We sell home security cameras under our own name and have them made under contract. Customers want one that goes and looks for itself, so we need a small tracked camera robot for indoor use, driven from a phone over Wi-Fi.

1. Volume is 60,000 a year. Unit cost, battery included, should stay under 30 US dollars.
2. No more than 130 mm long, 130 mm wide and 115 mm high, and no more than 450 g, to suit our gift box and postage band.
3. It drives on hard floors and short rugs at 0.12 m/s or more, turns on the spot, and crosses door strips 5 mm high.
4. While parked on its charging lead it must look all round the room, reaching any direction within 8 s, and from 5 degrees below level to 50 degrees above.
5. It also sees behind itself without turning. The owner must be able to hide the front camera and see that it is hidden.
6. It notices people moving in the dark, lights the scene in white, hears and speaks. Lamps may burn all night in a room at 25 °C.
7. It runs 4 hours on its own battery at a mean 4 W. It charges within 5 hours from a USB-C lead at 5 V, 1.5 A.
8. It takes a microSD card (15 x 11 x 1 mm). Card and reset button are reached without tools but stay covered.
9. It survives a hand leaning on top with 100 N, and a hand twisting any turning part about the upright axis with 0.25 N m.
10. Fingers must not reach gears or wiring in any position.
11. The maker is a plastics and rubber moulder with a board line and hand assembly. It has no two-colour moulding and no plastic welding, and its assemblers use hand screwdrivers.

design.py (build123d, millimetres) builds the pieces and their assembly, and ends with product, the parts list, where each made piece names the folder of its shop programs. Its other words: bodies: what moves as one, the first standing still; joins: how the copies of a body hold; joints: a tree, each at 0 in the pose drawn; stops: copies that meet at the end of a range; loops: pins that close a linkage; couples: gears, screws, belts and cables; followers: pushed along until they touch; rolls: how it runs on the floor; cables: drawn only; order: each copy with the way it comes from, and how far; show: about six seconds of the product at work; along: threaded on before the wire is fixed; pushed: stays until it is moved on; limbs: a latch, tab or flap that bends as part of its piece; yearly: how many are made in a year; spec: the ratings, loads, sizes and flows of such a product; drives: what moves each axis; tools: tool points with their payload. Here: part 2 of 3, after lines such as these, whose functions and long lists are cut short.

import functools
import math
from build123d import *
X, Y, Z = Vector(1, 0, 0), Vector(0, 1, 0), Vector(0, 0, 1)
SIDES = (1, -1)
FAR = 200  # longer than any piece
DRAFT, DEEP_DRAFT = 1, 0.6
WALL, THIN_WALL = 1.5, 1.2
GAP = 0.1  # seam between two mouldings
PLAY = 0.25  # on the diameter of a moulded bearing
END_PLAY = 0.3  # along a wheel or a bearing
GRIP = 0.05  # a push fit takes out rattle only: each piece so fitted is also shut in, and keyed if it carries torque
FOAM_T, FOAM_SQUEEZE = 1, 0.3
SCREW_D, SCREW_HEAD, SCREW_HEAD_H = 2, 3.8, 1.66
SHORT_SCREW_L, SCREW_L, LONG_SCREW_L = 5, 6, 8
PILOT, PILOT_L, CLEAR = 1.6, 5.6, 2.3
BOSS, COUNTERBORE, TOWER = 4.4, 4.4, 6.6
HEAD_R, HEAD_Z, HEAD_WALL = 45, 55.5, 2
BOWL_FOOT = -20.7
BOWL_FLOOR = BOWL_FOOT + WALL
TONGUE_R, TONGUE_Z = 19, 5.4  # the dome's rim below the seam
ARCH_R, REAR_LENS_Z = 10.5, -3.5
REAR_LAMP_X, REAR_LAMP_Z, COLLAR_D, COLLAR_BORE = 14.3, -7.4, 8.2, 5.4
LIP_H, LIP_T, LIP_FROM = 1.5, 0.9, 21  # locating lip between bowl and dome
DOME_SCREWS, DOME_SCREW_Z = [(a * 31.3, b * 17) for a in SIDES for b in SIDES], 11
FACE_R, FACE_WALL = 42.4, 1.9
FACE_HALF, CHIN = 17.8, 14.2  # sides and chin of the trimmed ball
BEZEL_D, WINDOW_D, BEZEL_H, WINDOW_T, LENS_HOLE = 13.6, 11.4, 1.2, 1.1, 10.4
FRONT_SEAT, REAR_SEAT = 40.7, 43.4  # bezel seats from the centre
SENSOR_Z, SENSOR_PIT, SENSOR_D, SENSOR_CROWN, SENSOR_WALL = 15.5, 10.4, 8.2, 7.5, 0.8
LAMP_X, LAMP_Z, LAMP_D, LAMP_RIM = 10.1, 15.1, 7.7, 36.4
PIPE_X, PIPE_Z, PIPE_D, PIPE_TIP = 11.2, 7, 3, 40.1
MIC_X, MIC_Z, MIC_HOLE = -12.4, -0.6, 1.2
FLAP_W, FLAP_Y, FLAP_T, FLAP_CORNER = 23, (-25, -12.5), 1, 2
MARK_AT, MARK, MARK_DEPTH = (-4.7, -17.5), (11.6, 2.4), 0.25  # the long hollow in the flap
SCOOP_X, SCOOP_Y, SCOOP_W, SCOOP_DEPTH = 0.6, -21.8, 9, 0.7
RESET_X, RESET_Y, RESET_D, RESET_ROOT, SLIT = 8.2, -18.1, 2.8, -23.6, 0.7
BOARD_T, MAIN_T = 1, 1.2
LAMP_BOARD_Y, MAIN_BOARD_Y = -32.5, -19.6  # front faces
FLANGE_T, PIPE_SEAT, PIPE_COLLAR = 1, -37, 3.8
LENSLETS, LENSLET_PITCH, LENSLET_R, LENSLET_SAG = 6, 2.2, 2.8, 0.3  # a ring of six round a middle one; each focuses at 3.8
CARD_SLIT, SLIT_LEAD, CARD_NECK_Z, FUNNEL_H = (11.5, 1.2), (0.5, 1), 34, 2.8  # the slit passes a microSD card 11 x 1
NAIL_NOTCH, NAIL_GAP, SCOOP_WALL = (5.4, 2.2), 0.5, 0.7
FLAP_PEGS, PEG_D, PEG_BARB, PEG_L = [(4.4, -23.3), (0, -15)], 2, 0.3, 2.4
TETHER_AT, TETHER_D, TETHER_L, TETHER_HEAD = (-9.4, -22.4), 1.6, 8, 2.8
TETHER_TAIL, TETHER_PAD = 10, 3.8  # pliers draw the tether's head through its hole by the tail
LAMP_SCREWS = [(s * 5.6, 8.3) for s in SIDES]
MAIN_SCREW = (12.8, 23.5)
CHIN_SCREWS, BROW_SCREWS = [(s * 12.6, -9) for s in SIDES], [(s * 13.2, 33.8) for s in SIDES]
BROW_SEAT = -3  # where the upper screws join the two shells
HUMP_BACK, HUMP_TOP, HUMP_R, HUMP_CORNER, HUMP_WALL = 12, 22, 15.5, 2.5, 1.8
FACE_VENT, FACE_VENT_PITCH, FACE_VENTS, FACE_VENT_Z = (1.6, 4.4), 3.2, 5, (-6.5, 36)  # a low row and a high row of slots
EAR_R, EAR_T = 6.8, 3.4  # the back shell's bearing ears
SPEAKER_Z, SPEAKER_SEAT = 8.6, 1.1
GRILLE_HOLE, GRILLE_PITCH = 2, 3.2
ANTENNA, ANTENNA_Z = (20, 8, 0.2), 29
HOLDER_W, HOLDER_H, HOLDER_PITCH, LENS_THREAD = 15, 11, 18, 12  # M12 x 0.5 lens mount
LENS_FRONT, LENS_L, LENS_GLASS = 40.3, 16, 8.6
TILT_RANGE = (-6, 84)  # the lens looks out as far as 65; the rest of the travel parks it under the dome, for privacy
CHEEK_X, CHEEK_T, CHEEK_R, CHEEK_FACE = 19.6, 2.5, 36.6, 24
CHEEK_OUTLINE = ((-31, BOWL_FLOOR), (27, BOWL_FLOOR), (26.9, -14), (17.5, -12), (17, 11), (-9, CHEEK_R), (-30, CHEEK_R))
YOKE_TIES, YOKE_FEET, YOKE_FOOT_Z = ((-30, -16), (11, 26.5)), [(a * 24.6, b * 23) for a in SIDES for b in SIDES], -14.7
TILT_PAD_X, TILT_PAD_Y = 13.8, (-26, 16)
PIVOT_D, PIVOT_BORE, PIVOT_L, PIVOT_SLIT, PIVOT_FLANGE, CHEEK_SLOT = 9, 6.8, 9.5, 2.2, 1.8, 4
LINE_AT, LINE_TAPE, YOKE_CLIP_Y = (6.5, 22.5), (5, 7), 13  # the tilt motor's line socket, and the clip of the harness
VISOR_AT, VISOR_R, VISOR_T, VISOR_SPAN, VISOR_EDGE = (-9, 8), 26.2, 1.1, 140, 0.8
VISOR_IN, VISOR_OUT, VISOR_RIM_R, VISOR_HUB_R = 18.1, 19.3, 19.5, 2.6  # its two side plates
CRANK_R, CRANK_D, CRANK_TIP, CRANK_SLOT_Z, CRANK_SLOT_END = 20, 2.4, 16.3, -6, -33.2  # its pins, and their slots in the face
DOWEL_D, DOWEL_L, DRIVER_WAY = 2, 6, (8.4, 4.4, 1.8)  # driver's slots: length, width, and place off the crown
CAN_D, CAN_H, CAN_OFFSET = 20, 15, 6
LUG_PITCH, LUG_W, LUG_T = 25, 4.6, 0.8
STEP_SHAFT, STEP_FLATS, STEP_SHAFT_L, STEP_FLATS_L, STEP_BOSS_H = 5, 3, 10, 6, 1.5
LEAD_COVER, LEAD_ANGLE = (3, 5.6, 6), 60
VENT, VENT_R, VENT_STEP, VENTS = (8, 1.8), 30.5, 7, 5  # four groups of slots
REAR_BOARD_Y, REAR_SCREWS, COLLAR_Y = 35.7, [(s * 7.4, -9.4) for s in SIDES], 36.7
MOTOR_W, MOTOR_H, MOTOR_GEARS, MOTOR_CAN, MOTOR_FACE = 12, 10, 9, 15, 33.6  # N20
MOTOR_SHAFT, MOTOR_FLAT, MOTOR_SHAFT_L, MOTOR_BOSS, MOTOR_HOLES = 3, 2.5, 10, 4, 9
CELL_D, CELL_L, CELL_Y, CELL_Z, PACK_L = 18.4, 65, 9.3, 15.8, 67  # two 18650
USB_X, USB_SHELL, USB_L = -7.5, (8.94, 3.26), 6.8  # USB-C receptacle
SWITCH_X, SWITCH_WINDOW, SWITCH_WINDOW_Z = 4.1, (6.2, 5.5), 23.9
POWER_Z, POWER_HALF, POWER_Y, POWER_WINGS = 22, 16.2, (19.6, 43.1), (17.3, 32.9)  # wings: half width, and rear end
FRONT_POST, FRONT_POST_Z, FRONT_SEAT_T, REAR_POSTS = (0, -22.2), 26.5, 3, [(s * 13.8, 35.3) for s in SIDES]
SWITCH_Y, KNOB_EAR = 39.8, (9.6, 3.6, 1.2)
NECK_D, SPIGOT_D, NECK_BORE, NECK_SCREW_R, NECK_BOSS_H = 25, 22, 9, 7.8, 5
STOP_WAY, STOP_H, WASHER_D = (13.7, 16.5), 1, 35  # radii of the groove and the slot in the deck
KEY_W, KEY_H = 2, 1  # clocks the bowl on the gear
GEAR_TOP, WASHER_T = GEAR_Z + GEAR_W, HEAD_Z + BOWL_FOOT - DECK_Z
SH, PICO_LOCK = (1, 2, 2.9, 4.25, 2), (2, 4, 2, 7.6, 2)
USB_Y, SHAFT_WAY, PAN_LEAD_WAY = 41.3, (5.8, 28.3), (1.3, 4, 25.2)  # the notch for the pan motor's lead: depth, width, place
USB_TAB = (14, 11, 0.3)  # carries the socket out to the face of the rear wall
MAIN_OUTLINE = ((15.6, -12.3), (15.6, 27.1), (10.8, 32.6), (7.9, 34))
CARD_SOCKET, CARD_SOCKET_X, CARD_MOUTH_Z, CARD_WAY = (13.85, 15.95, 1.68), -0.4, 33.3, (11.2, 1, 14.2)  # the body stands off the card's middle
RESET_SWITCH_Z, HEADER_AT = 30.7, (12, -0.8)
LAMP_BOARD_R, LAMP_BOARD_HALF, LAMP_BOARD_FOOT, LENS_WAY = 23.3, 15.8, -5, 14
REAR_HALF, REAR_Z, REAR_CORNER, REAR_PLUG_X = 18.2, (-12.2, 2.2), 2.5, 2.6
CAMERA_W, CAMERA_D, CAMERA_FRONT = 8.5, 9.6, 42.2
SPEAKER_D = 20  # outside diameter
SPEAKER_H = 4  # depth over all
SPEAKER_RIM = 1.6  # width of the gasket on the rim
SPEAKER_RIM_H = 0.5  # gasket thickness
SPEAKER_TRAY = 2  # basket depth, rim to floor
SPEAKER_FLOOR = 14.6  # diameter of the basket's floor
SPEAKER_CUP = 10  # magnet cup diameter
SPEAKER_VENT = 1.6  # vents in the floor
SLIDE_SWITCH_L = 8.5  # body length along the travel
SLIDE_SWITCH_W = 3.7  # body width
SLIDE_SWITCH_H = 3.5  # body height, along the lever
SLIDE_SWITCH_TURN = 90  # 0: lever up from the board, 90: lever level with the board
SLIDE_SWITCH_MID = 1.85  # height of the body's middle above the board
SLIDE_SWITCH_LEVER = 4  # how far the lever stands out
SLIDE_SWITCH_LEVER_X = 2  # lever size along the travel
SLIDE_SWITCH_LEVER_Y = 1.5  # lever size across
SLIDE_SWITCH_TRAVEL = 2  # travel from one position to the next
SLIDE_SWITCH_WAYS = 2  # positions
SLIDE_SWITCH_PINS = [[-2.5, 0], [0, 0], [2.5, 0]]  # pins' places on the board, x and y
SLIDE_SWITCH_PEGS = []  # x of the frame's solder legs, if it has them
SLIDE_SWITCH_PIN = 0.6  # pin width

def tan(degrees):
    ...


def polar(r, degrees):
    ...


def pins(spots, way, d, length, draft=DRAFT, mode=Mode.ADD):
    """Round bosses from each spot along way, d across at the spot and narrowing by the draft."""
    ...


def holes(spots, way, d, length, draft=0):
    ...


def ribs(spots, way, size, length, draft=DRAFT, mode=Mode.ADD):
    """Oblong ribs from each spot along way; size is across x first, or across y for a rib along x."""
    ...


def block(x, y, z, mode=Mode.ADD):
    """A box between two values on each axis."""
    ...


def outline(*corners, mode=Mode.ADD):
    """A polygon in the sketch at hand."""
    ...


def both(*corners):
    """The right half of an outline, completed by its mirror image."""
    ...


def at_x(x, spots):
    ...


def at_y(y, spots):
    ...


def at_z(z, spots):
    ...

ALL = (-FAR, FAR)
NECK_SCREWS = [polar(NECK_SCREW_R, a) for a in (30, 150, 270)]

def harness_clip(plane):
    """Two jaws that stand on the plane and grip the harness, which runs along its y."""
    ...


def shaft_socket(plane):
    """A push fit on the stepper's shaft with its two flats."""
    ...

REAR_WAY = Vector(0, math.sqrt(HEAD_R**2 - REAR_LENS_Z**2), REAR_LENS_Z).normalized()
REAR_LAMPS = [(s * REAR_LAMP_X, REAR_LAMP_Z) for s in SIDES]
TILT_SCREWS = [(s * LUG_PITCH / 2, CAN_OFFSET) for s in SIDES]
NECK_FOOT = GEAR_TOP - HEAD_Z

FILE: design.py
@functools.cache
def make_bowl():
    inner = HEAD_R - HEAD_WALL
    with BuildPart() as bowl:
        Sphere(HEAD_R)
        split(bisect_by=Plane.XY.offset(BOWL_FOOT))
        with BuildPart(mode=Mode.SUBTRACT):  # all above the seam but the arch over the rear lens
            block(ALL, ALL, (0, FAR))
            holes([(0, 0, REAR_LENS_Z)], Y, 2 * ARCH_R, FAR)
        with BuildPart():  # locating lip
            pins([(0, 0, 0)], Z, 2 * (inner + LIP_T), LIP_H, 3)
            block((-LIP_FROM, LIP_FROM), ALL, ALL, Mode.SUBTRACT)
        with BuildPart(mode=Mode.SUBTRACT):  # the room, with towers and bosses left standing
            with BuildSketch(Plane.XZ):
                Circle(inner)
                outline((0, BOWL_FLOOR), (FAR, BOWL_FLOOR), (FAR, 0), (0, 0), mode=Mode.INTERSECT)
                outline((0, 0), (inner, 0), (inner + 2 * ARCH_R * tan(DRAFT), 2 * ARCH_R), (0, 2 * ARCH_R))
            revolve(axis=Axis.Z)
            split(bisect_by=Plane(REAR_WAY * (REAR_SEAT - 1), z_dir=-REAR_WAY))
            for x, z in REAR_SCREWS:
                with BuildSketch(Plane.XY.offset(z + 2.1)):
                    with Locations((x, REAR_BOARD_Y + HEAD_R / 4)):
                        Rectangle(BOSS - 0.4, HEAD_R / 2)
                extrude(amount=-4.2, mode=Mode.SUBTRACT)
                ribs([(x, REAR_BOARD_Y + HEAD_R / 4, z - 2.1)], -Z, (BOSS - 0.4, HEAD_R / 2), HEAD_R / 4, -DEEP_DRAFT, Mode.SUBTRACT)
        holes(at_y(REAR_BOARD_Y, REAR_SCREWS), Y, PILOT, PILOT_L)
        pins(at_z(DOME_SCREW_Z, DOME_SCREWS), -Z, TOWER, DOME_SCREW_Z - BOWL_FLOOR + 0.5, -DEEP_DRAFT)
        holes(at_z(DOME_SCREW_Z - WALL, DOME_SCREWS), -Z, COUNTERBORE - 0.2, HEAD_R, -DEEP_DRAFT)
        holes(at_z(DOME_SCREW_Z, DOME_SCREWS), -Z, CLEAR, WALL)
        pins(at_z(BOWL_FLOOR, YOKE_FEET), Z, BOSS, YOKE_FOOT_Z - BOWL_FLOOR)
        holes(at_z(YOKE_FOOT_Z, YOKE_FEET), -Z, PILOT, PILOT_L - 0.5)
        # slots in the floor let sound and heat out
        with BuildSketch(Plane.XY.offset(BOWL_FOOT)):
            for middle in range(0, 360, 90):
                with PolarLocations(VENT_R, VENTS, middle - VENT_STEP * (VENTS - 1) / 2, VENT_STEP * VENTS):
                    SlotOverall(*VENT)
        extrude(amount=WALL, mode=Mode.SUBTRACT)
        # spigot in the neck of the pan gear
        pins([(0, 0, BOWL_FOOT)], -Z, SPIGOT_D, BOWL_FOOT - NECK_FOOT, DEEP_DRAFT)
        holes([(0, 0, BOWL_FLOOR)], -Z, SPIGOT_D - 2 * WALL, BOWL_FLOOR - NECK_FOOT - WALL, DRAFT)
        pins(at_z(NECK_FOOT, NECK_SCREWS), Z, BOSS, NECK_BOSS_H)
        holes(at_z(NECK_FOOT, NECK_SCREWS), Z, PILOT, NECK_BOSS_H)
        holes([(0, 0, NECK_FOOT)], Z, NECK_BORE, WALL)
        fillet(bowl.edges().filter_by(GeomType.CIRCLE).filter_by(lambda e: abs(e.radius - NECK_BORE / 2) < 0.01).sort_by(Axis.Z)[-1], 0.8)
        block((-SPIGOT_D, KEY_H + GAP - SPIGOT_D / 2), (-KEY_W / 2 - GAP, KEY_W / 2 + GAP), (NECK_FOOT, NECK_FOOT + KEY_H + GAP), Mode.SUBTRACT)
        # notch for the dome's tongue, seat of the rear lens and holes of the two lamps
        holes([(0, -HEAD_R / 2, TONGUE_Z)], -Y, 2 * (TONGUE_R + GAP), HEAD_R)
        holes([REAR_WAY * REAR_SEAT], REAR_WAY, BEZEL_D + 2 * GAP, HEAD_WALL, -5)
        holes([(0, inner - 2, REAR_LENS_Z)], Y, LENS_HOLE, 2 * HEAD_WALL)
        holes(at_y(REAR_BOARD_Y, REAR_LAMPS), Y, COLLAR_D + GAP, HEAD_R)
    return bowl.part


@functools.cache
def make_lamp_collar():
    """Along z from its back, which stands on the lamp's rim; its front follows the bowl, whose axis lies toward -x."""
    with BuildPart() as collar:
        pins([(0, 0, 0)], Z, COLLAR_D + GAP / 2, HEAD_R - COLLAR_Y, DEEP_DRAFT)
        with Locations((-math.hypot(REAR_LAMP_X, REAR_LAMP_Z), 0, -COLLAR_Y)):
            Sphere(HEAD_R + GAP, rotation=(90, 0, 180), mode=Mode.INTERSECT)
        holes([(0, 0, 0)], Z, COLLAR_BORE, HEAD_R, -DRAFT)
    return collar.part


TIE_TOP = BOWL_FLOOR + THIN_WALL


@functools.cache
def make_yoke():
    """Two cheeks on two ties."""
    lean = (CHEEK_R - BOWL_FLOOR) * tan(DEEP_DRAFT)
    with BuildPart() as yoke:
        with BuildSketch(Plane.YZ):
            Circle(CHEEK_R)
            outline(*CHEEK_OUTLINE, mode=Mode.INTERSECT)
        extrude(amount=CHEEK_FACE)
        with BuildSketch(Plane.XZ):
            outline((CHEEK_X, BOWL_FLOOR), (CHEEK_X + CHEEK_T, BOWL_FLOOR), (CHEEK_X + CHEEK_T - lean, CHEEK_R), (CHEEK_X + lean, CHEEK_R))
        extrude(amount=FAR, both=True, mode=Mode.INTERSECT)
        # seat of the stepper or the pivot, seat of the visor's dowel, and two feet
        pins([(CHEEK_FACE, 0, 0)], -X, PIVOT_D + 3.2, CHEEK_FACE - CHEEK_X - 1, -DRAFT)
        pins(at_x(CHEEK_FACE, [*TILT_SCREWS, VISOR_AT]), -X, BOSS, CHEEK_FACE - CHEEK_X - 1, -DRAFT)
        holes([(CHEEK_FACE, 0, 0)], -X, PIVOT_D + PLAY, CHEEK_T * 2)
        holes(at_x(CHEEK_FACE, TILT_SCREWS), -X, PILOT, CHEEK_T * 2)
        holes(at_x(CHEEK_FACE, [VISOR_AT]), -X, DOWEL_D - GRIP / 2, CHEEK_T * 2)
        holes(at_x(CHEEK_FACE, [VISOR_AT]), -X, DOWEL_D + 0.6, 0.35, 45)
        feet = [(x, y) for x, y in YOKE_FEET if x > 0]
        pins(at_z(BOWL_FLOOR, feet), Z, TOWER + 0.6, YOKE_FOOT_Z + WALL - BOWL_FLOOR)
        holes(at_z(BOWL_FLOOR, feet), Z, BOSS + 2 * GAP, YOKE_FOOT_Z - BOWL_FLOOR, DRAFT)
        holes(at_z(YOKE_FOOT_Z, feet), Z, CLEAR, WALL)
        mirror(about=Plane.YZ)
        # the leads that hang out of the face drop into this slot; the pivot's flange bridges it
        ribs([(-CHEEK_FACE, 0, 0)], Z, (2 * (CHEEK_FACE - FACE_HALF), CHEEK_SLOT), CHEEK_R, -DRAFT, Mode.SUBTRACT)
        # the visor swings down between the ties
        for tie in YOKE_TIES:
            block((-CHEEK_X - 1, CHEEK_X + 1), tie, (BOWL_FLOOR, TIE_TOP))
        add(harness_clip(Plane((0, YOKE_CLIP_Y, TIE_TOP))))
        # the chin stops on the front pads, the back shell on the rear ones
        down, up = -TILT_RANGE[0], 90 - TILT_RANGE[1]
        front, rear = TILT_PAD_Y
        for y, z in ((front, -CHIN / math.cos(math.radians(down)) + (front - 1) * tan(down - DRAFT)), (rear, -HUMP_BACK / math.cos(math.radians(up)) + (rear - 1) * tan(up))):
            ribs([(s * TILT_PAD_X, y, TIE_TOP) for s in SIDES], Z, (WALL, 2), z - TIE_TOP - GAP)
    return yoke.part


@functools.cache
def make_pivot():
    """Hollow trunnion along z, on the stepper's hole pattern.."""
    screws = [(s * LUG_PITCH / 2, -CAN_OFFSET) for s in SIDES]
    with BuildPart() as pivot:
        with BuildSketch():
            Circle(PIVOT_D / 2 + 2.5)
            with Locations((0, -CAN_OFFSET)):
                SlotCenterToCenter(LUG_PITCH, BOSS + 1)
        extrude(amount=-PIVOT_FLANGE)
        pins([(0, 0, 0)], Z, PIVOT_D + GAP, PIVOT_L, DEEP_DRAFT)
        chamfer(pivot.edges().sort_by(Axis.Z)[-1], 0.3)
        holes([(0, 0, PIVOT_L)], -Z, PIVOT_BORE, PIVOT_L + PIVOT_FLANGE, -DEEP_DRAFT)
        holes(at_z(0, screws), -Z, CLEAR, PIVOT_FLANGE)
        ribs([(0, PIVOT_D / 2 + 1, -PIVOT_FLANGE)], Z, (PIVOT_SLIT, PIVOT_D), PIVOT_L + PIVOT_FLANGE, -DEEP_DRAFT, Mode.SUBTRACT)  # the leads slip in sideways
    return pivot.part


def crank_angle(tilt):
    """The elevation of the visor's pins, seen from its own axis, at a tilt of the face."""
    across, up = polar(1, 90 - tilt)
    return tilt + math.degrees(math.asin((CRANK_SLOT_Z - across * VISOR_AT[0] - up * VISOR_AT[1]) / CRANK_R))


VISOR_TURN = Rot(-crank_angle(0), 0, 0)


def visor_width(half, lean=0):
    """The room between two faces that stand half from the middle at the visor's crown and lean outward from there."""
    with BuildPart() as room:
        with BuildSketch(Plane.XZ):
            outline(*both((half, -VISOR_R - 1), (half + (FAR + VISOR_R) * tan(lean), FAR)))
        extrude(amount=FAR, both=True)
    return room.part


@functools.cache
def make_visor():
    """A drum about x, its crown downward and its two pins toward -y. The face's slots lead the pins, so its edge follows the chin.."""
    start, hub, crank = -90 - VISOR_SPAN / 2, (0, 0), (-CRANK_R, 0)
    with BuildPart() as visor:
        with BuildSketch(Plane.YZ) as side:
            Circle(VISOR_R)
            Circle(VISOR_RIM_R, mode=Mode.SUBTRACT)
            outline(hub, polar(FAR, start), polar(FAR, -90), polar(FAR, start + VISOR_SPAN), mode=Mode.INTERSECT)
            with Locations((-CRANK_R / 2, 0)):
                SlotCenterToCenter(CRANK_R, 2 * VISOR_HUB_R)
            outline(hub, (-CRANK_R - VISOR_HUB_R, 0), polar(VISOR_R, start), polar(VISOR_RIM_R, start + 12))
        extrude(amount=VISOR_OUT, both=True)
        chamfer(visor.edges().filter_by(GeomType.CIRCLE).filter_by(lambda e: abs(e.radius - VISOR_R) < 0.01), VISOR_EDGE)
        with BuildPart(mode=Mode.SUBTRACT):
            pins([(-FAR / 2, 0, 0)], X, 2 * (VISOR_R - VISOR_T), FAR, 0)
            block(ALL, ALL, (polar(VISOR_R, start)[1] + GAP, FAR))
            add(visor_width(VISOR_IN - GAP, DEEP_DRAFT), mode=Mode.INTERSECT)
        holes([(-VISOR_OUT, *hub)], X, DOWEL_D + PLAY, 2 * VISOR_OUT)
        for s in SIDES:
            # the mould reaches each pin through a notch in the drum, and a driver each chin screw through a slot
            with BuildPart(mode=Mode.SUBTRACT):
                block((s * (CRANK_TIP - 0.3), s * FAR), (-FAR, -CRANK_R + CRANK_D / 2 + 0.3), (-FAR, 0))
                add(visor_width(VISOR_IN - GAP, DEEP_DRAFT), mode=Mode.INTERSECT)
            pins([(s * CRANK_TIP, *crank)], s * X, CRANK_D, VISOR_OUT - CRANK_TIP - GAP, 0)
        with BuildSketch(Plane.XY.offset(-VISOR_R)):
            with Locations(*[(x, DRIVER_WAY[2]) for x, _ in CHIN_SCREWS]):
                SlotOverall(*DRIVER_WAY[:2], rotation=90)
        extrude(amount=2 * VISOR_T, mode=Mode.SUBTRACT)
    return visor.part


# ---------------------------------------------------------------- face, about the head's centre

LAMPS = [(s * LAMP_X, LAMP_Z) for s in SIDES]
PIPES = [(s * PIPE_X, PIPE_Z) for s in SIDES]
PAD_Y = LAMP_BOARD_Y - FLANGE_T
MAIN_BACK_Y = MAIN_BOARD_Y + MAIN_T
MIC_H = 1.5
MIC_SEAT = LAMP_BOARD_Y - MIC_H - FOAM_T + FOAM_SQUEEZE
SPEAKER_Y = HUMP_BACK - WALL - SPEAKER_SEAT
FLAP_SEAT, CARD_Y = FACE_R - FLAP_T, MAIN_BOARD_Y - CARD_SOCKET[2] / 2 - GAP
NOTCH_WAY = Vector(0, -1, 0).rotate(Axis.X, -53)
NOTCH_BACK = Plane(NOTCH_WAY * (FACE_R - FACE_WALL - NAIL_GAP), z_dir=-NOTCH_WAY)  # a flat inside keeps the wall behind the nail notch
TETHER_Z = 31.2  # the flat pad that stops the tether's head


def ball(radius, mode=Mode.ADD):
    Sphere(radius, rotation=(0, 90, 180), mode=mode)

def face_body(wall=0, past=0):
    """The trimmed ball in front of the tilt axis, less a wall."""
    with BuildPart() as body:
        ball(FACE_R - wall * FACE_WALL / THIN_WALL)
        grow = past * tan(DRAFT) - wall
        ribs([(0, past, HEAD_R - CHIN)], -Y, (2 * (FACE_HALF + grow), 2 * (HEAD_R + grow)), 2 * HEAD_R, mode=Mode.INTERSECT)
    return body.part


def flap_outline(grow):
    """The card flap from above, larger all round by grow."""
    with BuildSketch() as flap:
        with Locations((0, sum(FLAP_Y) / 2)):
            RectangleRounded(FLAP_W + 2 * grow, FLAP_Y[1] - FLAP_Y[0] + 2 * grow, FLAP_CORNER + grow)
    return flap.sketch


def flap_layer(grow, radii):
    """What lies within the card flap's outline between two spheres."""
    with BuildPart() as layer:
        extrude(flap_outline(grow), HEAD_R)
        Sphere(radii[1], rotation=(0, 90, 0), mode=Mode.INTERSECT)
        Sphere(radii[0], rotation=(0, 90, 0), mode=Mode.SUBTRACT)
    return layer.part


def scoop(wall=0):
    """The egg-shaped hollow for the fingertip, with a wall round it."""
    centre = Vector(SCOOP_X, SCOOP_Y, math.sqrt(FACE_R**2 - SCOOP_X**2 - SCOOP_Y**2)) * (1 + 2.4 / FACE_R)
    with BuildPart() as body:
        with BuildSketch(Plane.XZ):
            Ellipse(SCOOP_W * 0.75 + wall, SCOOP_DEPTH + 2.5 + wall)
            outline(*both((FAR, 0), (FAR, FAR)), mode=Mode.INTERSECT)
        revolve(axis=Axis.X)
    return body.part.translate(centre)


def height(radius, x, y):
    """Where a sphere about the head's centre lies over a spot."""
    return math.sqrt(radius**2 - x**2 - y**2)


def card_slit():
    """The card's way from the flap's seat down to the socket's mouth: a funnel, then a slit."""
    with BuildPart() as slit:
        for z, lead in ((CARD_NECK_Z, (0, 0)), (CARD_NECK_Z + FUNNEL_H, SLIT_LEAD)):
            with BuildSketch(Plane.XY.offset(z)):
                with Locations((0, CARD_Y)):
                    Rectangle(*[size + 2 * more for size, more in zip(CARD_SLIT, lead)])
        loft()
        ribs([(0, CARD_Y, CARD_MOUTH_Z)], Z, CARD_SLIT, CARD_NECK_Z - CARD_MOUTH_Z, 0)
    return slit.part


def nail_notch():
    """Lets a nail under the flap's front edge: the face's skin is sunk there, and the flap is thinner."""
    with BuildPart() as notch:
        with BuildSketch():
            with Locations((0, FLAP_Y[0] - GAP)):
                SlotOverall(*NAIL_NOTCH)
        extrude(amount=HEAD_R)
        ball(FLAP_SEAT - NAIL_GAP / 2, Mode.SUBTRACT)
    return notch.part


def crank_slots():
    """The slots in the face's two sides for the visor's pins, open to the rear."""
    with BuildPart() as slots:
        ribs([(0, CRANK_SLOT_END, CRANK_SLOT_Z)], Y, (FAR, CRANK_D + 2 * GAP), -CRANK_SLOT_END, -DRAFT / 2)
        block((-LAMP_BOARD_HALF, LAMP_BOARD_HALF), ALL, ALL, Mode.SUBTRACT)
    return slots.part


def ear_outline(grow=0):
    with BuildSketch(Plane.YZ) as ear:
        with Locations((1, 0)):
            Circle(EAR_R + 1 + grow)
        outline((-FAR, -FAR), (0, -FAR), (0, FAR), (-FAR, FAR), mode=Mode.INTERSECT)
    return ear.sketch


@functools.cache
def make_face_shell():
    with BuildPart() as shell:
        add(face_body())
        with BuildPart(mode=Mode.SUBTRACT):  # the room, with pads and bosses left standing
            add(face_body(THIN_WALL, 1))
            split(bisect_by=NOTCH_BACK)
            for spots, y, d in (([(0, 0)], -FRONT_SEAT + WALL, BEZEL_D + 2), (LAMPS, PAD_Y, LAMP_D + 2.2), ([(0, SENSOR_Z)], PAD_Y, SENSOR_PIT + 1.8), (PIPES, PIPE_SEAT, PIPE_COLLAR + 1.4),
                                ([(MIC_X, MIC_Z)], MIC_SEAT, 2 * MIC_HOLE + 2), (LAMP_SCREWS, LAMP_BOARD_Y, BOSS - 0.2),
                                (CHIN_SCREWS + [MAIN_SCREW], MAIN_BOARD_Y, BOSS - 0.2), (BROW_SCREWS, BROW_SEAT, BOSS - 0.2)):
                holes(at_y(y, spots), -Y, d, HEAD_R + y, -DEEP_DRAFT)
            ribs([(math.copysign(FACE_HALF - 1.5, x), y, z) for spots, y in ((CHIN_SCREWS + [MAIN_SCREW], MAIN_BOARD_Y), (BROW_SCREWS, BROW_SEAT)) for x, z in spots],
                 -Y, (5, 1.2), HEAD_R / 2, -DEEP_DRAFT, Mode.SUBTRACT)
            ribs([(-FACE_HALF + 1.5, MAIN_BOARD_Y, MAIN_SCREW[1])], -Y, (5, 1.2), HEAD_R / 2, -DEEP_DRAFT, Mode.SUBTRACT)
            # flat pads carry the card's slit down to the socket, and stop the tether's head
            for x, y, z, wide in ((0, MAIN_BOARD_Y + 1, MAIN_OUTLINE[-1][1] + 2 * GAP, CARD_SOCKET[0] - 0.4), (0, CARD_Y, CARD_MOUTH_Z + 2 * GAP, CARD_SOCKET[0] - 0.4),
                                  (TETHER_AT[0], TETHER_AT[1] + TETHER_PAD / 2, TETHER_Z, TETHER_PAD)):
                ribs([(x, y, z + 2)], -Y, (wide, 4), HEAD_R / 4, -DEEP_DRAFT, Mode.SUBTRACT)
        for spots, y, deep in ((LAMP_SCREWS, LAMP_BOARD_Y, PILOT_L), (CHIN_SCREWS, MAIN_BOARD_Y, 2 * PILOT_L), ([MAIN_SCREW], MAIN_BOARD_Y, PILOT_L + 2), (BROW_SCREWS, BROW_SEAT, 2 * PILOT_L)):
            holes(at_y(y, spots), -Y, PILOT, deep, DEEP_DRAFT)
        # lens, motion sensor, lamps, small windows and microphone
        holes([(0, -FRONT_SEAT, 0)], -Y, BEZEL_D + 2 * GAP, FACE_WALL)
        holes([(0, -FRONT_SEAT, 0)], Y, LENS_HOLE, FACE_WALL)
        holes([(0, PAD_Y, SENSOR_Z)], -Y, SENSOR_D - 2 * GRIP, WALL + 1)
        holes([(0, PAD_Y - WALL, SENSOR_Z)], -Y, SENSOR_PIT - 0.8, FACE_R + PAD_Y, -5)
        holes(at_y(PAD_Y, LAMPS), -Y, LAMP_D, FACE_R + PAD_Y, -DEEP_DRAFT)
        holes(at_y(PAD_Y, PIPES), -Y, PIPE_D + GAP, FACE_R + PAD_Y)
        holes([(MIC_X, PAD_Y, MIC_Z)], -Y, MIC_HOLE, FACE_R + PAD_Y)
        holes([(MIC_X, MIC_SEAT, MIC_Z)], -Y, 2 * MIC_HOLE, 4.4, 9)
        # closed seat of the card flap; in it the card's slit with its lead-in, dents for the flap's scoop and for the nail, and the flap's holes
        add(flap_layer(2 * GAP, (FLAP_SEAT, HEAD_R)), mode=Mode.SUBTRACT)
        add(scoop(SCOOP_WALL + GAP), mode=Mode.SUBTRACT)
        add(card_slit(), mode=Mode.SUBTRACT)
        holes(at_z(TETHER_Z - 2, [TETHER_AT, *FLAP_PEGS]), Z, PEG_D, HEAD_R)
        with BuildSketch(Plane.XY.offset(TETHER_Z - 2)):  # room for the reset button and its tongue to sink
            with Locations((RESET_X, RESET_Y)):
                Circle(RESET_D / 2 + GAP)
                Rectangle(RESET_D - SLIT + 2 * GAP, RESET_Y - RESET_ROOT - 0.4, align=(Align.CENTER, Align.MAX))
        extrude(amount=HEAD_R, mode=Mode.SUBTRACT)
        add(nail_notch(), mode=Mode.SUBTRACT)
        # notches for the ears of the back shell and slots for the visor
        extrude(ear_outline(GAP), FACE_HALF + 1, both=True, mode=Mode.SUBTRACT)
        add(crank_slots(), mode=Mode.SUBTRACT)
    return shell.part


def hump(wall=0):
    """The back shell's bulge behind the tilt axis, less a wall."""
    back, top, y = HUMP_BACK - wall, HUMP_TOP - wall, HUMP_BACK - HUMP_R
    z = math.sqrt(HUMP_R**2 - y**2) - CHIN
    with BuildPart() as body:
        with BuildSketch(Plane.YZ) as side:
            with Locations((y, z)):
                Circle(HUMP_R - wall)
            outline((-1, -FAR), (FAR, -FAR), (FAR, z), (-1, z), mode=Mode.INTERSECT)
            outline((-1, z), (back, z), (back, top - back * tan(DRAFT)), (-1, top))
            fillet(side.vertices().group_by(Axis.X)[-1].sort_by(Axis.Y)[-1], HUMP_CORNER - wall)
        extrude(amount=FAR / 2, both=True)
        ribs([(0, 0, 0)], Y, (2 * (FACE_HALF - wall), FAR), HEAD_R, mode=Mode.INTERSECT)
    return body.part


@functools.cache
def make_back_shell():
    """Closes the face and carries its two bearings and the speaker.."""
    ear = FACE_HALF - EAR_T
    with BuildPart() as shell:
        add(face_body(THIN_WALL + GAP))
        block(ALL, (-WALL, 0), (HUMP_TOP - HUMP_WALL, FAR), Mode.INTERSECT)  # a plate that lies in the face shell's rim
        with BuildPart():
            pins(at_y(-WALL, BROW_SCREWS), -Y, TOWER, -BROW_SEAT - WALL, 0)
            add(face_body(THIN_WALL + GAP), mode=Mode.INTERSECT)
        add(hump())
        with BuildPart(mode=Mode.SUBTRACT):
            add(hump(HUMP_WALL))
            for s in SIDES:
                ribs([(s * FACE_HALF, 0, 0)], Y, (2 * EAR_T, 2 * EAR_R + 2.2), HUMP_BACK, -DEEP_DRAFT, Mode.SUBTRACT)
            holes([(0, SPEAKER_Y, SPEAKER_Z)], Y, SPEAKER_D + 0.4, 2)
            pins([(0, SPEAKER_Y, SPEAKER_Z)], Y, SPEAKER_D - 2 * SPEAKER_RIM, SPEAKER_SEAT)
        # ears with the bearing bore and the socket for the stepper's flats
        with BuildPart():
            extrude(ear_outline(), FACE_HALF, both=True)
            add(face_body(), mode=Mode.INTERSECT)
            ribs([(0, 0, 0)], -Y, (2 * ear, FAR), HEAD_R / 4, -DEEP_DRAFT, Mode.SUBTRACT)
        for s in SIDES:
            pins([(s * (FACE_HALF - 1), 0, 0)], s * X, PIVOT_D + 2.6, CHEEK_X - FACE_HALF + 1, 0)
        holes([(-CHEEK_X, 0, 0)], X, PIVOT_D + PLAY, EAR_T + 2)
        extrude(shaft_socket(Plane.YZ.offset(CHEEK_X)), -EAR_T - 2, mode=Mode.SUBTRACT)
        # towers that press the main board, and the sunk upper screws
        with BuildPart():
            pins(at_y(MAIN_BACK_Y, CHIN_SCREWS), Y, TOWER - 0.4, HUMP_BACK - MAIN_BACK_Y, -DEEP_DRAFT)
            with BuildPart(mode=Mode.INTERSECT):
                add(hump(WALL / 2))
                block(ALL, (MAIN_BACK_Y, 0), ALL)
        holes(at_y(MAIN_BACK_Y + THIN_WALL, CHIN_SCREWS), Y, COUNTERBORE - 0.4, HEAD_R, -DEEP_DRAFT)
        holes(at_y(MAIN_BACK_Y, CHIN_SCREWS), Y, CLEAR, THIN_WALL)
        holes(at_y(BROW_SEAT + THIN_WALL, BROW_SCREWS), Y, COUNTERBORE - 0.4, 2 * WALL)
        holes(at_y(BROW_SEAT, BROW_SCREWS), Y, CLEAR, THIN_WALL)
        grille = [(0, 0), *[polar(ring * GRILLE_PITCH, 60 * k / ring) for ring in (1, 2) for k in range(6 * ring)]]
        holes([(x, HUMP_BACK, SPEAKER_Z + z) for x, z in grille], -Y, GRILLE_HOLE, 2 * WALL)
        # air enters low and leaves high, past the main board
        with BuildSketch(Plane.XZ.offset(WALL)):
            with Locations(*[(0, z) for z in FACE_VENT_Z]), GridLocations(FACE_VENT_PITCH, 1, FACE_VENTS, 1):
                SlotOverall(*FACE_VENT[::-1], rotation=90)
        extrude(amount=-HUMP_BACK - WALL, taper=-DEEP_DRAFT, mode=Mode.SUBTRACT)
    return shell.part


RESET_Z, RESET_TRAVEL = RESET_SWITCH_Z + 2.1, 0.2  # top of the switch under the button


@functools.cache
def make_card_flap():
    """Soft cover of the memory card; a fingernail lifts its front edge, and it hangs on its tether."""
    under = FACE_R - FACE_WALL - GAP / 2
    with BuildPart() as flap:
        add(flap_layer(0, (FLAP_SEAT, FACE_R - GAP)))
        # two barbed pegs hold it shut, and a mushroom head keeps it on the face
        with BuildPart():
            for x, y in FLAP_PEGS:
                barb = height(under, x, y) - 1
                with BuildPart():
                    pins([(x, y, barb)], Z, PEG_D + 2 * PEG_BARB, FACE_WALL, 0)
                    pins([(x, y, barb)], -Z, PEG_D + 2 * PEG_BARB, PEG_L - 1, 25)
                    Sphere(under, rotation=(0, 90, 0), mode=Mode.INTERSECT)
                    split(bisect_by=NOTCH_BACK.offset(GAP / 2))
                pins([(x, y, barb)], Z, PEG_D - GAP, HEAD_R, 0)
            pins([(*TETHER_AT, TETHER_Z - TETHER_L - TETHER_TAIL)], Z, TETHER_D, HEAD_R, 0)
            pins([(*TETHER_AT, TETHER_Z - TETHER_L)], -Z, TETHER_HEAD, 0.5, 0)
            pins([(*TETHER_AT, TETHER_Z - TETHER_L - 0.5)], -Z, TETHER_HEAD, 2, 18)
            Sphere(FACE_R - FLAP_T / 2, rotation=(0, 90, 0), mode=Mode.INTERSECT)
        # hollow for the fingertip, with the wall carried under it
        for grow, mode in ((SCOOP_WALL, Mode.ADD), (0, Mode.SUBTRACT)):
            with BuildPart(mode=mode):
                add(scoop(grow))
                if grow:
                    Sphere(FACE_R - FLAP_T / 2, rotation=(0, 90, 0), mode=Mode.INTERSECT)
        with BuildPart(mode=Mode.SUBTRACT):
            add(nail_notch())
            ball(FLAP_SEAT + NAIL_GAP / 2, Mode.INTERSECT)
        with BuildPart(mode=Mode.SUBTRACT):  # long hollow
            with BuildSketch():
                with Locations(MARK_AT):
                    SlotOverall(*MARK)
            extrude(amount=HEAD_R)
            Sphere(FACE_R - GAP - MARK_DEPTH, rotation=(0, 90, 0), mode=Mode.SUBTRACT)
        with BuildSketch():
            with Locations((RESET_X, RESET_Y)):
                Circle(RESET_D / 2 + SLIT)
            with Locations((RESET_X, (RESET_Y + RESET_ROOT) / 2)):
                Rectangle(RESET_D + SLIT, RESET_Y - RESET_ROOT)
                Rectangle(RESET_D - SLIT, RESET_Y - RESET_ROOT, mode=Mode.SUBTRACT)
            with Locations((RESET_X, RESET_Y)):
                Circle(RESET_D / 2, mode=Mode.SUBTRACT)
        extrude(amount=HEAD_R, mode=Mode.SUBTRACT)
        with BuildPart():  # its stem is a blade that passes behind the main board
            pins([(RESET_X, RESET_Y, FACE_R - 4)], -Z, RESET_D - 0.4, FACE_R - 4 - RESET_Z - GAP, 1)
            Sphere(FACE_R + GAP, rotation=(0, 90, 0), mode=Mode.INTERSECT)
            block(ALL, (-FAR, MAIN_BACK_Y + END_PLAY), (0, MAIN_OUTLINE[-1][1] + 1), Mode.SUBTRACT)
    return flap.part


@functools.cache
def make_bezel():
    with BuildPart() as bezel:
        pins([(0, 0, 0)], Z, BEZEL_D, BEZEL_H, 0)
        holes([(0, 0, 0)], Z, WINDOW_D + 2 * GAP, BEZEL_H)
        chamfer(bezel.edges().group_by(Axis.Z)[-1], 0.2)
    return bezel.part


@functools.cache
def make_lens_window():
    with BuildPart() as window:
        pins([(0, 0, 0)], Z, WINDOW_D, WINDOW_T, 0)
    return window.part


CROWN_CENTRE = Vector(0, SENSOR_Z, height(FACE_R, 0, SENSOR_Z)) * (1 + (0.15 - SENSOR_CROWN) / FACE_R) - (0, SENSOR_Z, -LAMP_BOARD_Y)


def sensor_crown(wall=0):
    """Along z from the lamp board, its top flush with the face; less a wall."""
    with BuildPart() as crown:
        with Locations(CROWN_CENTRE):
            Sphere(SENSOR_CROWN - wall, rotation=(0, 90, 0))
        pins([(0, 0, 0)], Z, SENSOR_D - 2 * wall, 2 * SENSOR_CROWN, DEEP_DRAFT, Mode.INTERSECT)
    return crown.part


@functools.cache
def make_sensor_dome():
    """The motion sensor's lens: seven lenslets on its inside each throw one zone of the room on the element."""
    inner = SENSOR_CROWN - SENSOR_WALL
    with BuildPart() as dome:
        add(sensor_crown())
        pins([(0, 0, 0)], Z, SENSOR_PIT - 0.2, FLANGE_T, 0)  # flange, trapped behind the face
        with BuildPart(mode=Mode.SUBTRACT):  # lenslets
            add(sensor_crown(SENSOR_WALL))
            for x, y in [(0, 0), *[polar(LENSLET_PITCH, k * 360 / LENSLETS) for k in range(LENSLETS)]]:
                way = Vector(x, y - CROWN_CENTRE.Y, height(inner, x, y - CROWN_CENTRE.Y)) / inner
                with Locations(CROWN_CENTRE + way * (inner - LENSLET_SAG + LENSLET_R)):
                    Sphere(LENSLET_R, rotation=(0, -90, 0), mode=Mode.SUBTRACT)
    return dome.part


@functools.cache
def make_reflector():
    """Along z from the lamp board; the flange is trapped behind the face."""
    high = LAMP_RIM + LAMP_BOARD_Y
    with BuildPart() as cup:
        with BuildSketch(Plane.XZ):
            outline((2.4, 0), (LAMP_D / 2 + 0.5, 0), (LAMP_D / 2 + 0.5, FLANGE_T), (LAMP_D / 2 - 0.05, FLANGE_T), (LAMP_D / 2 - GAP, high), (LAMP_D / 2 - 0.7, high), (2.4, FLANGE_T))
        revolve(axis=Axis.Z)
    return cup.part


@functools.cache
def make_light_pipe():
    """Along z from its back, which stands over a part on the lamp board."""
    length = PIPE_TIP + LAMP_BOARD_Y - WALL
    with BuildPart() as pipe:
        pins([(0, 0, 0)], Z, PIPE_D, length, 0)
        fillet(pipe.edges().sort_by(Axis.Z)[-1], 0.9)
        pins([(0, 0, LAMP_BOARD_Y - PIPE_SEAT - WALL)], -Z, PIPE_COLLAR, FLANGE_T, 0)  # collar, on its seat in the face
    return pipe.part


# ---------------------------------------------------------------- bare boards

HOLDER_SCREWS = [(0, s * HOLDER_PITCH / 2) for s in SIDES]
BOARD_HOLE, SWITCH_HOLE = 2.2, 0.9


def bare_board(shape, thickness, screws):
    with BuildPart() as board:
        extrude(shape, thickness)
        holes(at_z(0, screws), Z, BOARD_HOLE, thickness)
    return board.part


@functools.cache
def make_power_board():
    (wide, end), (wing, wing_end) = SHAFT_WAY, POWER_WINGS
    with BuildSketch() as shape:
        outline(*both((wing, POWER_Y[0]), (wing, wing_end - 1), (POWER_HALF, wing_end), (POWER_HALF, POWER_Y[1])))
        with Locations((0, POWER_Y[0])):
            SlotOverall(2 * (end - POWER_Y[0]), wide, rotation=90, mode=Mode.SUBTRACT)  # the pan motor's shaft
        fillet(shape.vertices().filter_by(lambda v: abs(v.X) > wide), 1)
        with Locations((-wing, PAN_LEAD_WAY[2])):
            RectangleRounded(2 * PAN_LEAD_WAY[0], PAN_LEAD_WAY[1], 1, mode=Mode.SUBTRACT)
        with Locations((USB_X, POWER_Y[1])):
            outline(*both((USB_TAB[0] / 2, 0), (USB_TAB[1] / 2, USB_TAB[2])))
        with Locations(*[(SWITCH_X + x, SWITCH_Y + y) for x, y in SLIDE_SWITCH_PINS]):
            Circle(SWITCH_HOLE / 2, mode=Mode.SUBTRACT)
    return bare_board(shape.sketch, BOARD_T, REAR_POSTS)


@functools.cache
def make_main_board():
    with BuildSketch() as shape:
        outline(*both(*MAIN_OUTLINE))
        fillet(shape.vertices(), 1)
    return bare_board(shape.sketch, MAIN_T, [MAIN_SCREW, *CHIN_SCREWS, *HOLDER_SCREWS])


@functools.cache
def make_lamp_board():
    with BuildSketch() as shape:
        Circle(LAMP_BOARD_R)
        outline(*both((LAMP_BOARD_HALF, LAMP_BOARD_FOOT), (LAMP_BOARD_HALF, FAR)), mode=Mode.INTERSECT)
        with Locations((0, LAMP_BOARD_FOOT)):
            SlotOverall(LENS_WAY - 2 * LAMP_BOARD_FOOT, LENS_WAY, rotation=90, mode=Mode.SUBTRACT)
    return bare_board(shape.sketch, BOARD_T, LAMP_SCREWS)


@functools.cache
def make_rear_board():
    with BuildSketch() as shape:
        outline(*both((REAR_HALF - REAR_CORNER, REAR_Z[0]), (REAR_HALF, REAR_Z[0] + REAR_CORNER), (REAR_HALF, REAR_Z[1] - 3 * REAR_CORNER), (CAMERA_D / 2 + 1, REAR_Z[1])))
    return bare_board(shape.sketch, BOARD_T, REAR_SCREWS)


# ---------------------------------------------------------------- bought parts

ORIGIN = [(0, 0, 0)]
MOTOR_SCREW_D, MOTOR_SCREW_L = 1.6, 2.5
LEAD_EXIT = Vector(*polar(CAN_D / 2 + LEAD_COVER[0] / 2 - 0.2, 90 - LEAD_ANGLE), LEAD_COVER[2] - CAN_H) - Y * CAN_OFFSET
HOLDER_BASE, LENS_BACK = 3, LENS_FRONT + MAIN_BOARD_Y - LENS_L


@functools.cache
def make_screw(length=SCREW_L):
    """Thread-forming pan head screw."""
    with BuildPart() as screw:
        with BuildSketch(Plane.XZ):
            outline((0, -length), (0.2, -length), (SCREW_D / 2, 1.6 - length), (SCREW_D / 2, 0), (SCREW_HEAD / 2, 0), (SCREW_HEAD / 2, 0.96), (1.3, SCREW_HEAD_H), (0, SCREW_HEAD_H))
        revolve(axis=Axis.Z)
        for size in ((2.2, 0.5), (0.5, 2.2)):
            ribs([(0, 0, SCREW_HEAD_H)], -Z, size, 1, 0, Mode.SUBTRACT)
    return screw.part


@functools.cache
def make_motor_screw():
    with BuildPart() as screw:
        with BuildSketch(Plane.XZ):
            outline((0, -MOTOR_SCREW_L), (MOTOR_SCREW_D / 2, -MOTOR_SCREW_L), (MOTOR_SCREW_D / 2, 0), (1.6, 0), (1.6, 0.58), (1, 1.3), (0, 1.3))
        revolve(axis=Axis.Z)
        for size in ((1.7, 0.4), (0.4, 1.7)):
            ribs([(0, 0, 1.3)], -Z, size, 0.8, 0, Mode.SUBTRACT)
    return screw.part


@functools.cache
def make_dowel(d, length):
    with BuildPart() as dowel:
        pins(ORIGIN, Z, d, length, 0)
        chamfer(dowel.edges().filter_by(GeomType.CIRCLE), d / 10)
    return dowel.part


@functools.cache
def make_grooved_pin():
    """ISO 8741: the burrs of three grooves bite into the yoke from z = 0; the smooth end is the visor's journal."""
    with BuildPart() as pin:
        add(make_dowel(DOWEL_D, DOWEL_L))
        with PolarLocations(DOWEL_D / 2, 3):
            Box(0.3, 0.2, DOWEL_L / 2, align=(Align.CENTER, Align.CENTER, Align.MIN), mode=Mode.SUBTRACT)
    return pin.part


@functools.cache
def make_thrust_washer():
    with BuildPart() as washer:
        pins(ORIGIN, Z, WASHER_D, WASHER_T, 0)
        holes(ORIGIN, Z, NECK_D + GAP, WASHER_T)
    return washer.part


@functools.cache
def make_drive_motor():
    """N20: the gearbox's front on z = 0."""
    end = -MOTOR_GEARS - MOTOR_CAN
    with BuildPart() as motor:
        ribs(ORIGIN, -Z, (MOTOR_W, MOTOR_H), 1.5, 0)
        ribs([(0, 0, -MOTOR_GEARS)], Z, (MOTOR_W, MOTOR_H), 1, 0)
        pins([(s * (MOTOR_W / 2 - 1.1), s * (1.1 - MOTOR_H / 2), 0) for s in SIDES], -Z, 2, MOTOR_GEARS, 0)  # posts
        pins([(-1.8, -1.8, 1 - MOTOR_GEARS)], Z, 5.8, 3, 0)  # a middle gear
        pins(ORIGIN, Z, MOTOR_BOSS, 0.8, 0)
        holes([(0, 0, 1)], -Z, MOTOR_SHAFT + 0.06, 3)
        holes([(s * MOTOR_HOLES / 2, 0, 0) for s in SIDES], -Z, MOTOR_SCREW_D, 2)
        with BuildSketch(Plane.XY.offset(-MOTOR_GEARS)):
            Circle(MOTOR_W / 2)
            Rectangle(MOTOR_W + 1, MOTOR_H, mode=Mode.INTERSECT)
        extrude(amount=-MOTOR_CAN)
        pins([(0, 0, end)], -Z, 5, 1, 0)
        ribs([(s * 4, 0, end) for s in SIDES], -Z, (0.4, 1.8), 3, 0)  # terminals
    return motor.part


@functools.cache
def make_drive_shaft():
    with BuildPart() as shaft:
        pins([(0, 0, -4.5)], Z, MOTOR_SHAFT, MOTOR_SHAFT_L + 4.5, 0)
        block(ALL, (MOTOR_FLAT - MOTOR_SHAFT / 2, FAR), (1, FAR), Mode.SUBTRACT)
        pins([(0, 0, -4.5)], Z, 7, 2.8, 0)  # the last gear
    return shaft.part


@functools.cache
def make_stepper():
    """The lugs' front face on z = 0, the shaft on the z axis."""
    with BuildPart() as stepper:
        pins([(0, -CAN_OFFSET, 0)], -Z, CAN_D, CAN_H, 0)
        with BuildSketch():
            with Locations((0, -CAN_OFFSET)):
                SlotCenterToCenter(LUG_PITCH, LUG_W)
                with GridLocations(LUG_PITCH, 1, 2, 1):
                    Circle(CLEAR / 2, mode=Mode.SUBTRACT)
        extrude(amount=-LUG_T)
        pins([(0, 0, -LUG_T)], Z, PIVOT_D, LUG_T + STEP_BOSS_H, 0)
        holes([(0, 0, -3)], Z, STEP_SHAFT + 0.06, STEP_SHAFT_L)
        with Locations(Location(LEAD_EXIT, (0, 0, 90 - LEAD_ANGLE))):
            Box(*LEAD_COVER, align=(Align.CENTER, Align.CENTER, Align.MAX))
    return stepper.part


@functools.cache
def make_stepper_shaft():
    with BuildPart() as shaft:
        pins([(0, 0, -2.95)], Z, STEP_SHAFT, STEP_SHAFT_L + 2.95, 0)
        for s in SIDES:
            block(ALL, (s * STEP_FLATS / 2, s * FAR), (STEP_SHAFT_L - STEP_FLATS_L, FAR), Mode.SUBTRACT)
    return shaft.part


PACK_STRIP_HALF, PACK_STRIP_Z = 3, 6.6  # the protection board lies in the valley between the cells


@functools.cache
def make_battery_pack():
    with BuildPart() as pack:
        pins([(-CELL_L / 2, s * CELL_Y, 0) for s in SIDES], X, CELL_D, CELL_L, 0)
        block((-CELL_L / 2, CELL_L / 2), (-PACK_STRIP_HALF, PACK_STRIP_HALF), (-2, PACK_STRIP_Z))
        with BuildSketch(Plane.YZ.offset(CELL_L / 2), Plane.YZ.offset(-PACK_L / 2)):  # nickel straps under their insulators
            SlotCenterToCenter(2 * CELL_Y, CELL_D - 1)
        extrude(amount=(PACK_L - CELL_L) / 2)
    return pack.part


@functools.cache
def make_foam_pad(size):
    with BuildPart() as pad:
        ribs(ORIGIN, Z, size, FOAM_T, 0)
    return pad.part


@functools.cache
def make_socket(ways, kind=SH):
    """Its mouth on z = 0, toward +z."""
    pitch, more, thick, long, _ = kind
    with BuildPart() as socket:
        ribs(ORIGIN, -Z, (ways * pitch + more, thick), long, 0)
        ribs(ORIGIN, -Z, (ways * pitch + more - 1, thick - 1), long - 1.2, 0, Mode.SUBTRACT)
        ribs([(0, thick / 2 - 0.5, 0)], -Z, (pitch, 0.5), long - 1.2, 0, Mode.SUBTRACT)  # keyway
    return socket.part


@functools.cache
def make_plug(ways, kind=SH):
    pitch, more, thick, long, back = kind
    with BuildPart() as plug:
        ribs(ORIGIN, Z, (ways * pitch + more, thick - 0.3), back, 0)
        ribs(ORIGIN, -Z, (ways * pitch + more - 1 + GRIP, thick - 1), long - 1.3, 0)
        ribs([(0, thick / 2 - 0.5, 0)], -Z, (pitch - 0.1, 0.4), long - 1.3, 0)  # key
    return plug.part


@functools.cache
def make_usb_socket():
    """On the board at z = 0, its mouth toward +y: 8.34 x 2.56 inside, to the USB-C standard."""
    with BuildPart() as socket:
        for wall, long, mode in ((0, USB_L, Mode.ADD), (0.3, 6.2, Mode.SUBTRACT)):
            with BuildSketch(Plane.XZ.offset(-USB_L / 2)):
                with Locations((0, USB_SHELL[1] / 2)):
                    SlotOverall(USB_SHELL[0] - 2 * wall, 2.56 if wall else USB_SHELL[1])
            extrude(amount=long, mode=mode)
        ribs([(0, -USB_L / 2, USB_SHELL[1] / 2)], Y, (6.69, 0.7), 5, 0)  # tongue
    return socket.part


def make_slide_switch_body():
    run = SLIDE_SWITCH_TRAVEL * (SLIDE_SWITCH_WAYS - 1)
    with BuildPart() as body:
        with Locations(Location((0, 0, SLIDE_SWITCH_MID), (SLIDE_SWITCH_TURN, 0, 0))):
            Box(SLIDE_SWITCH_L - 0.4, SLIDE_SWITCH_W - 0.4, SLIDE_SWITCH_H)  # base
            with Locations((0, 0, 0.4)):
                Box(SLIDE_SWITCH_L, SLIDE_SWITCH_W, SLIDE_SWITCH_H - 0.8)  # steel frame folded round it
            with Locations((0, 0, SLIDE_SWITCH_H / 2)):
                Box(SLIDE_SWITCH_LEVER_X + run + 0.2, SLIDE_SWITCH_LEVER_Y + 0.2, 2, mode=Mode.SUBTRACT)
        with Locations(*[(x, y, -1.2) for x, y in SLIDE_SWITCH_PINS]):
            Box(SLIDE_SWITCH_PIN, 0.4, 4)
        for x in SLIDE_SWITCH_PEGS:
            with Locations((x, 0, -1)):
                Box(0.3, 1.1, 4)
    return body.part

def make_slide_switch_lever():
    with BuildPart() as lever:  # drawn at the -x end of its travel
        with Locations(Location((-SLIDE_SWITCH_TRAVEL * (SLIDE_SWITCH_WAYS - 1) / 2, 0, SLIDE_SWITCH_MID), (SLIDE_SWITCH_TURN, 0, 0))):
            with Locations((0, 0, SLIDE_SWITCH_H / 2 - 0.95)):
                Box(SLIDE_SWITCH_LEVER_X, SLIDE_SWITCH_LEVER_Y, SLIDE_SWITCH_LEVER + 0.95, align=(Align.CENTER, Align.CENTER, Align.MIN))
    return lever.part


@functools.cache
def make_card_socket():
    """Its mouth on y = 0, toward +y. A microSD card, 11 x 15 x 1, locks 1.6 proud of it; pushed 0.8 further, it is thrown out by 4."""
    with BuildPart() as socket:
        ribs([(CARD_SOCKET_X, -CARD_SOCKET[1] / 2, 0)], Z, CARD_SOCKET[:2], CARD_SOCKET[2], 0)
        ribs([(0, 0, MAIN_BOARD_Y - CARD_Y)], -Y, CARD_WAY[:2], CARD_WAY[2], 0, Mode.SUBTRACT)
    return socket.part


@functools.cache
def make_reset_switch():
    with BuildPart() as switch:
        ribs(ORIGIN, Z, (3.5, 2.9), 1.35, 0)
        ribs([(0, 0.4, 0.7)], Y, (1.76, 1.06), 2, 0, Mode.SUBTRACT)
    return switch.part


@functools.cache
def make_reset_plunger():
    with BuildPart() as plunger:
        ribs([(0, 0.4 + RESET_TRAVEL, 0.7)], Y, (1.7, 1), RESET_Z - RESET_SWITCH_Z - 0.4 - RESET_TRAVEL, 0)
    return plunger.part


BOARD_GAP, HEADER_SOCKET_H = MAIN_BOARD_Y - LAMP_BOARD_Y - BOARD_T, 4.4


@functools.cache
def make_header():
    with BuildPart() as header:
        ribs(ORIGIN, Z, (3.4, 5.1), 2.5, 0)
        with GridLocations(1.27, 1.27, 2, 4):
            Box(0.4, 0.4, BOARD_GAP - 1.4, align=(Align.CENTER, Align.CENTER, Align.MIN))
    return header.part


@functools.cache
def make_header_socket():
    with BuildPart() as socket:
        ribs(ORIGIN, Z, (3.1, 5.5), HEADER_SOCKET_H, 0)
        with Locations((0, 0, 1)), GridLocations(1.27, 1.27, 2, 4):
            Box(0.4, 0.4, HEADER_SOCKET_H, align=(Align.CENTER, Align.CENTER, Align.MIN), mode=Mode.SUBTRACT)
    return socket.part


@functools.cache
def make_lens_holder():
    with BuildPart() as holder:
        ribs(ORIGIN, Z, (HOLDER_W, HOLDER_W), HOLDER_BASE, 0)
        pins(ORIGIN, Z, LENS_THREAD + 2, HOLDER_H, 0)
        pins(at_z(0, HOLDER_SCREWS), Z, BOSS, PILOT_L, 0)
        holes(at_z(0, HOLDER_SCREWS), Z, PILOT, PILOT_L)
        holes(ORIGIN, Z, LENS_THREAD, HOLDER_H)
        ribs(ORIGIN, Z, (LENS_THREAD, LENS_THREAD), HOLDER_BASE - 1, 0, Mode.SUBTRACT)  # room for the image sensor
    return holder.part


GLASS_T, LENS_BORE = 1.6, 4


@functools.cache
def make_lens_barrel():
    with BuildPart() as barrel:
        pins(ORIGIN, Z, LENS_THREAD, LENS_L - 4, 0)
        pins([(0, 0, LENS_L - 4)], Z, LENS_THREAD + 1, 2.6, 0)
        pins([(0, 0, LENS_L - 1.4)], Z, LENS_HOLE - 0.3, 1.4, 0)
        holes([(0, 0, LENS_L)], -Z, LENS_GLASS, GLASS_T - 0.2)
        holes(ORIGIN, Z, LENS_BORE, LENS_L)
    return barrel.part


@functools.cache
def make_lens_glass():
    """Front element with its stepped rings."""
    with BuildPart() as glass:
        with BuildSketch(Plane.XZ):
            with BuildLine():
                Polyline((0, GLASS_T - 0.3), (0, 0), (LENS_GLASS / 2, 0), (LENS_GLASS / 2, GLASS_T - 0.2), (3.1, GLASS_T - 0.5), (3.1, GLASS_T - 0.8), (1.7, GLASS_T - 0.9))
                RadiusArc((1.7, GLASS_T - 0.9), (0, GLASS_T - 0.3), -2.8)
            make_face()
        revolve(axis=Axis.Z)
    return glass.part


CAMERA_H = CAMERA_FRONT - REAR_BOARD_Y


@functools.cache
def make_rear_camera():
    with BuildPart() as camera:
        ribs(ORIGIN, Z, (CAMERA_W, CAMERA_W), 3, 0)
        pins([(0, 0, 3)], Z, CAMERA_D, CAMERA_H - 3, 0)
        holes([(0, 0, CAMERA_H)], -Z, LENS_GLASS, GLASS_T - 0.2)
        holes([(0, 0, CAMERA_H)], -Z, LENS_BORE, CAMERA_H - 1)
    return camera.part


@functools.cache
def make_lamp():
    """3030 package with its square of phosphor."""
    with BuildPart() as lamp:
        ribs(ORIGIN, Z, (3.2, 3.2), 0.7, 0)
        ribs([(0, 0, 0.7)], Z, (3, 3), 1.3, 5)
    return lamp.part


@functools.cache
def make_rear_lamp():
    with BuildPart() as lamp:
        pins(ORIGIN, Z, 5.8, 1, 0)
        pins(ORIGIN, Z, 5, 5.2, 0)
        fillet(lamp.edges().sort_by(Axis.Z)[-1], 2)
    return lamp.part


@functools.cache
def make_motion_sensor():
    with BuildPart() as sensor:
        pins(ORIGIN, Z, 5.4, 0.5, 0)
        pins(ORIGIN, Z, 4.7, 3.2, 0)
        ribs([(0, 0, 3.2)], -Z, (2.8, 2), 0.2, 0, Mode.SUBTRACT)
    return sensor.part


@functools.cache
def make_microphone():
    with BuildPart() as microphone:
        pins(ORIGIN, Z, 4, MIC_H, 0)
        holes([(0, 0, MIC_H)], -Z, 0.8, 0.4)
    return microphone.part


@functools.cache
def make_microphone_seal():
    with BuildPart() as seal:
        pins(ORIGIN, Z, 4, FOAM_T, 0)
        holes(ORIGIN, Z, 2, FOAM_T)
    return seal.part


SPEAKER_TAG = ((SPEAKER_FLOOR + SPEAKER_CUP) / 4, SPEAKER_TRAY + 1.3)


def make_speaker_basket():
    a, b, g = SPEAKER_D / 2 - SPEAKER_RIM - 0.8, SPEAKER_FLOOR / 2, -SPEAKER_RIM_H
    with BuildPart() as basket:
        with BuildSketch(Plane.XZ):  # 0.5 mm sheet, pressed to a tray with a flat rim
            with BuildLine():
                Polyline((0, -SPEAKER_TRAY), (b, -SPEAKER_TRAY), (a, g), (SPEAKER_D / 2, g), (SPEAKER_D / 2, g - 0.5), (a + 0.5, g - 0.5), (b + 0.4, -SPEAKER_TRAY - 0.5), (0, -SPEAKER_TRAY - 0.5), close=True)
            make_face()
        revolve(axis=Axis.Z)
        with PolarLocations((SPEAKER_CUP + SPEAKER_FLOOR) / 4, 6):
            Cylinder(SPEAKER_VENT / 2, 100, mode=Mode.SUBTRACT)
        with Locations((0, 0, -SPEAKER_H)):
            Cylinder(SPEAKER_CUP / 2, SPEAKER_H - SPEAKER_TRAY, align=(Align.CENTER, Align.CENTER, Align.MIN))  # the magnet in its cup
        fillet(basket.edges().group_by(Axis.Z)[0], 0.5)
    return basket.part


def make_speaker_cone():
    a, g, c = SPEAKER_D / 2 - SPEAKER_RIM, -SPEAKER_RIM_H, SPEAKER_CUP * 0.36
    roll, low = 0.07 * SPEAKER_D, -SPEAKER_TRAY + 0.6
    with BuildPart() as cone:
        with BuildSketch(Plane.XZ):  # rim, roll, cone and dome: one curve drawn twice, 0.25 mm apart
            with BuildLine():
                for up in (0, 0.25):
                    Line((a - 0.02, g + up), (a - 0.8, g + up))
                    ThreePointArc((a - 0.8, g + up), (a - 0.8 - roll / 2, g + up + 0.1 * roll), (a - 0.8 - roll, g + up))
                    Line((a - 0.8 - roll, g + up), (c, low + up))
                    ThreePointArc((c, low + up), (c / 2, low + up + 0.19 * c), (0, low + up + 0.25 * c))
                Line((a - 0.02, g), (a - 0.02, g + 0.25))
                Line((0, low + 0.25 * c), (0, low + 0.25 * c + 0.25))
            make_face()
        revolve(axis=Axis.Z)
    return cone.part


def make_speaker_gasket():
    with BuildPart() as gasket:
        Cylinder(SPEAKER_D / 2, SPEAKER_RIM_H, align=(Align.CENTER, Align.CENTER, Align.MAX))
        Cylinder(SPEAKER_D / 2 - SPEAKER_RIM, SPEAKER_RIM_H, align=(Align.CENTER, Align.CENTER, Align.MAX), mode=Mode.SUBTRACT)
    return gasket.part


def make_speaker_terminals():
    wide = (SPEAKER_FLOOR - SPEAKER_CUP) / 2 - 0.6
    with BuildPart() as terminals:
        with Locations((0, -(SPEAKER_FLOOR + SPEAKER_CUP) / 4, -SPEAKER_TRAY - 0.5)):
            Box(SPEAKER_CUP * 0.38, wide, 0.6, align=(Align.CENTER, Align.CENTER, Align.MAX))
        with Locations((-SPEAKER_CUP * 0.1, -(SPEAKER_FLOOR + SPEAKER_CUP) / 4, -SPEAKER_TRAY - 1.1), (SPEAKER_CUP * 0.1, -(SPEAKER_FLOOR + SPEAKER_CUP) / 4, -SPEAKER_TRAY - 1.1)):
            Cylinder(min(wide, SPEAKER_CUP * 0.2) * 0.4, 0.2, align=(Align.CENTER, Align.CENTER, Align.MAX))  # solder
    return terminals.part


@functools.cache
def make_antenna():
    with BuildPart() as antenna:
        ribs(ORIGIN, Z, ANTENNA[:2], ANTENNA[2], 0)
    return antenna.part


@functools.cache
def make_antenna_plug():
    """U.FL socket with the plug on it."""
    with BuildPart() as plug:
        ribs(ORIGIN, Z, (2.6, 2.6), 0.4, 0)
        pins(ORIGIN, Z, 2.2, 2.4, 0)
        ribs([(0, 0, 1.8)], Y, (1.4, 1.2), 3, 0)
    return plug.part
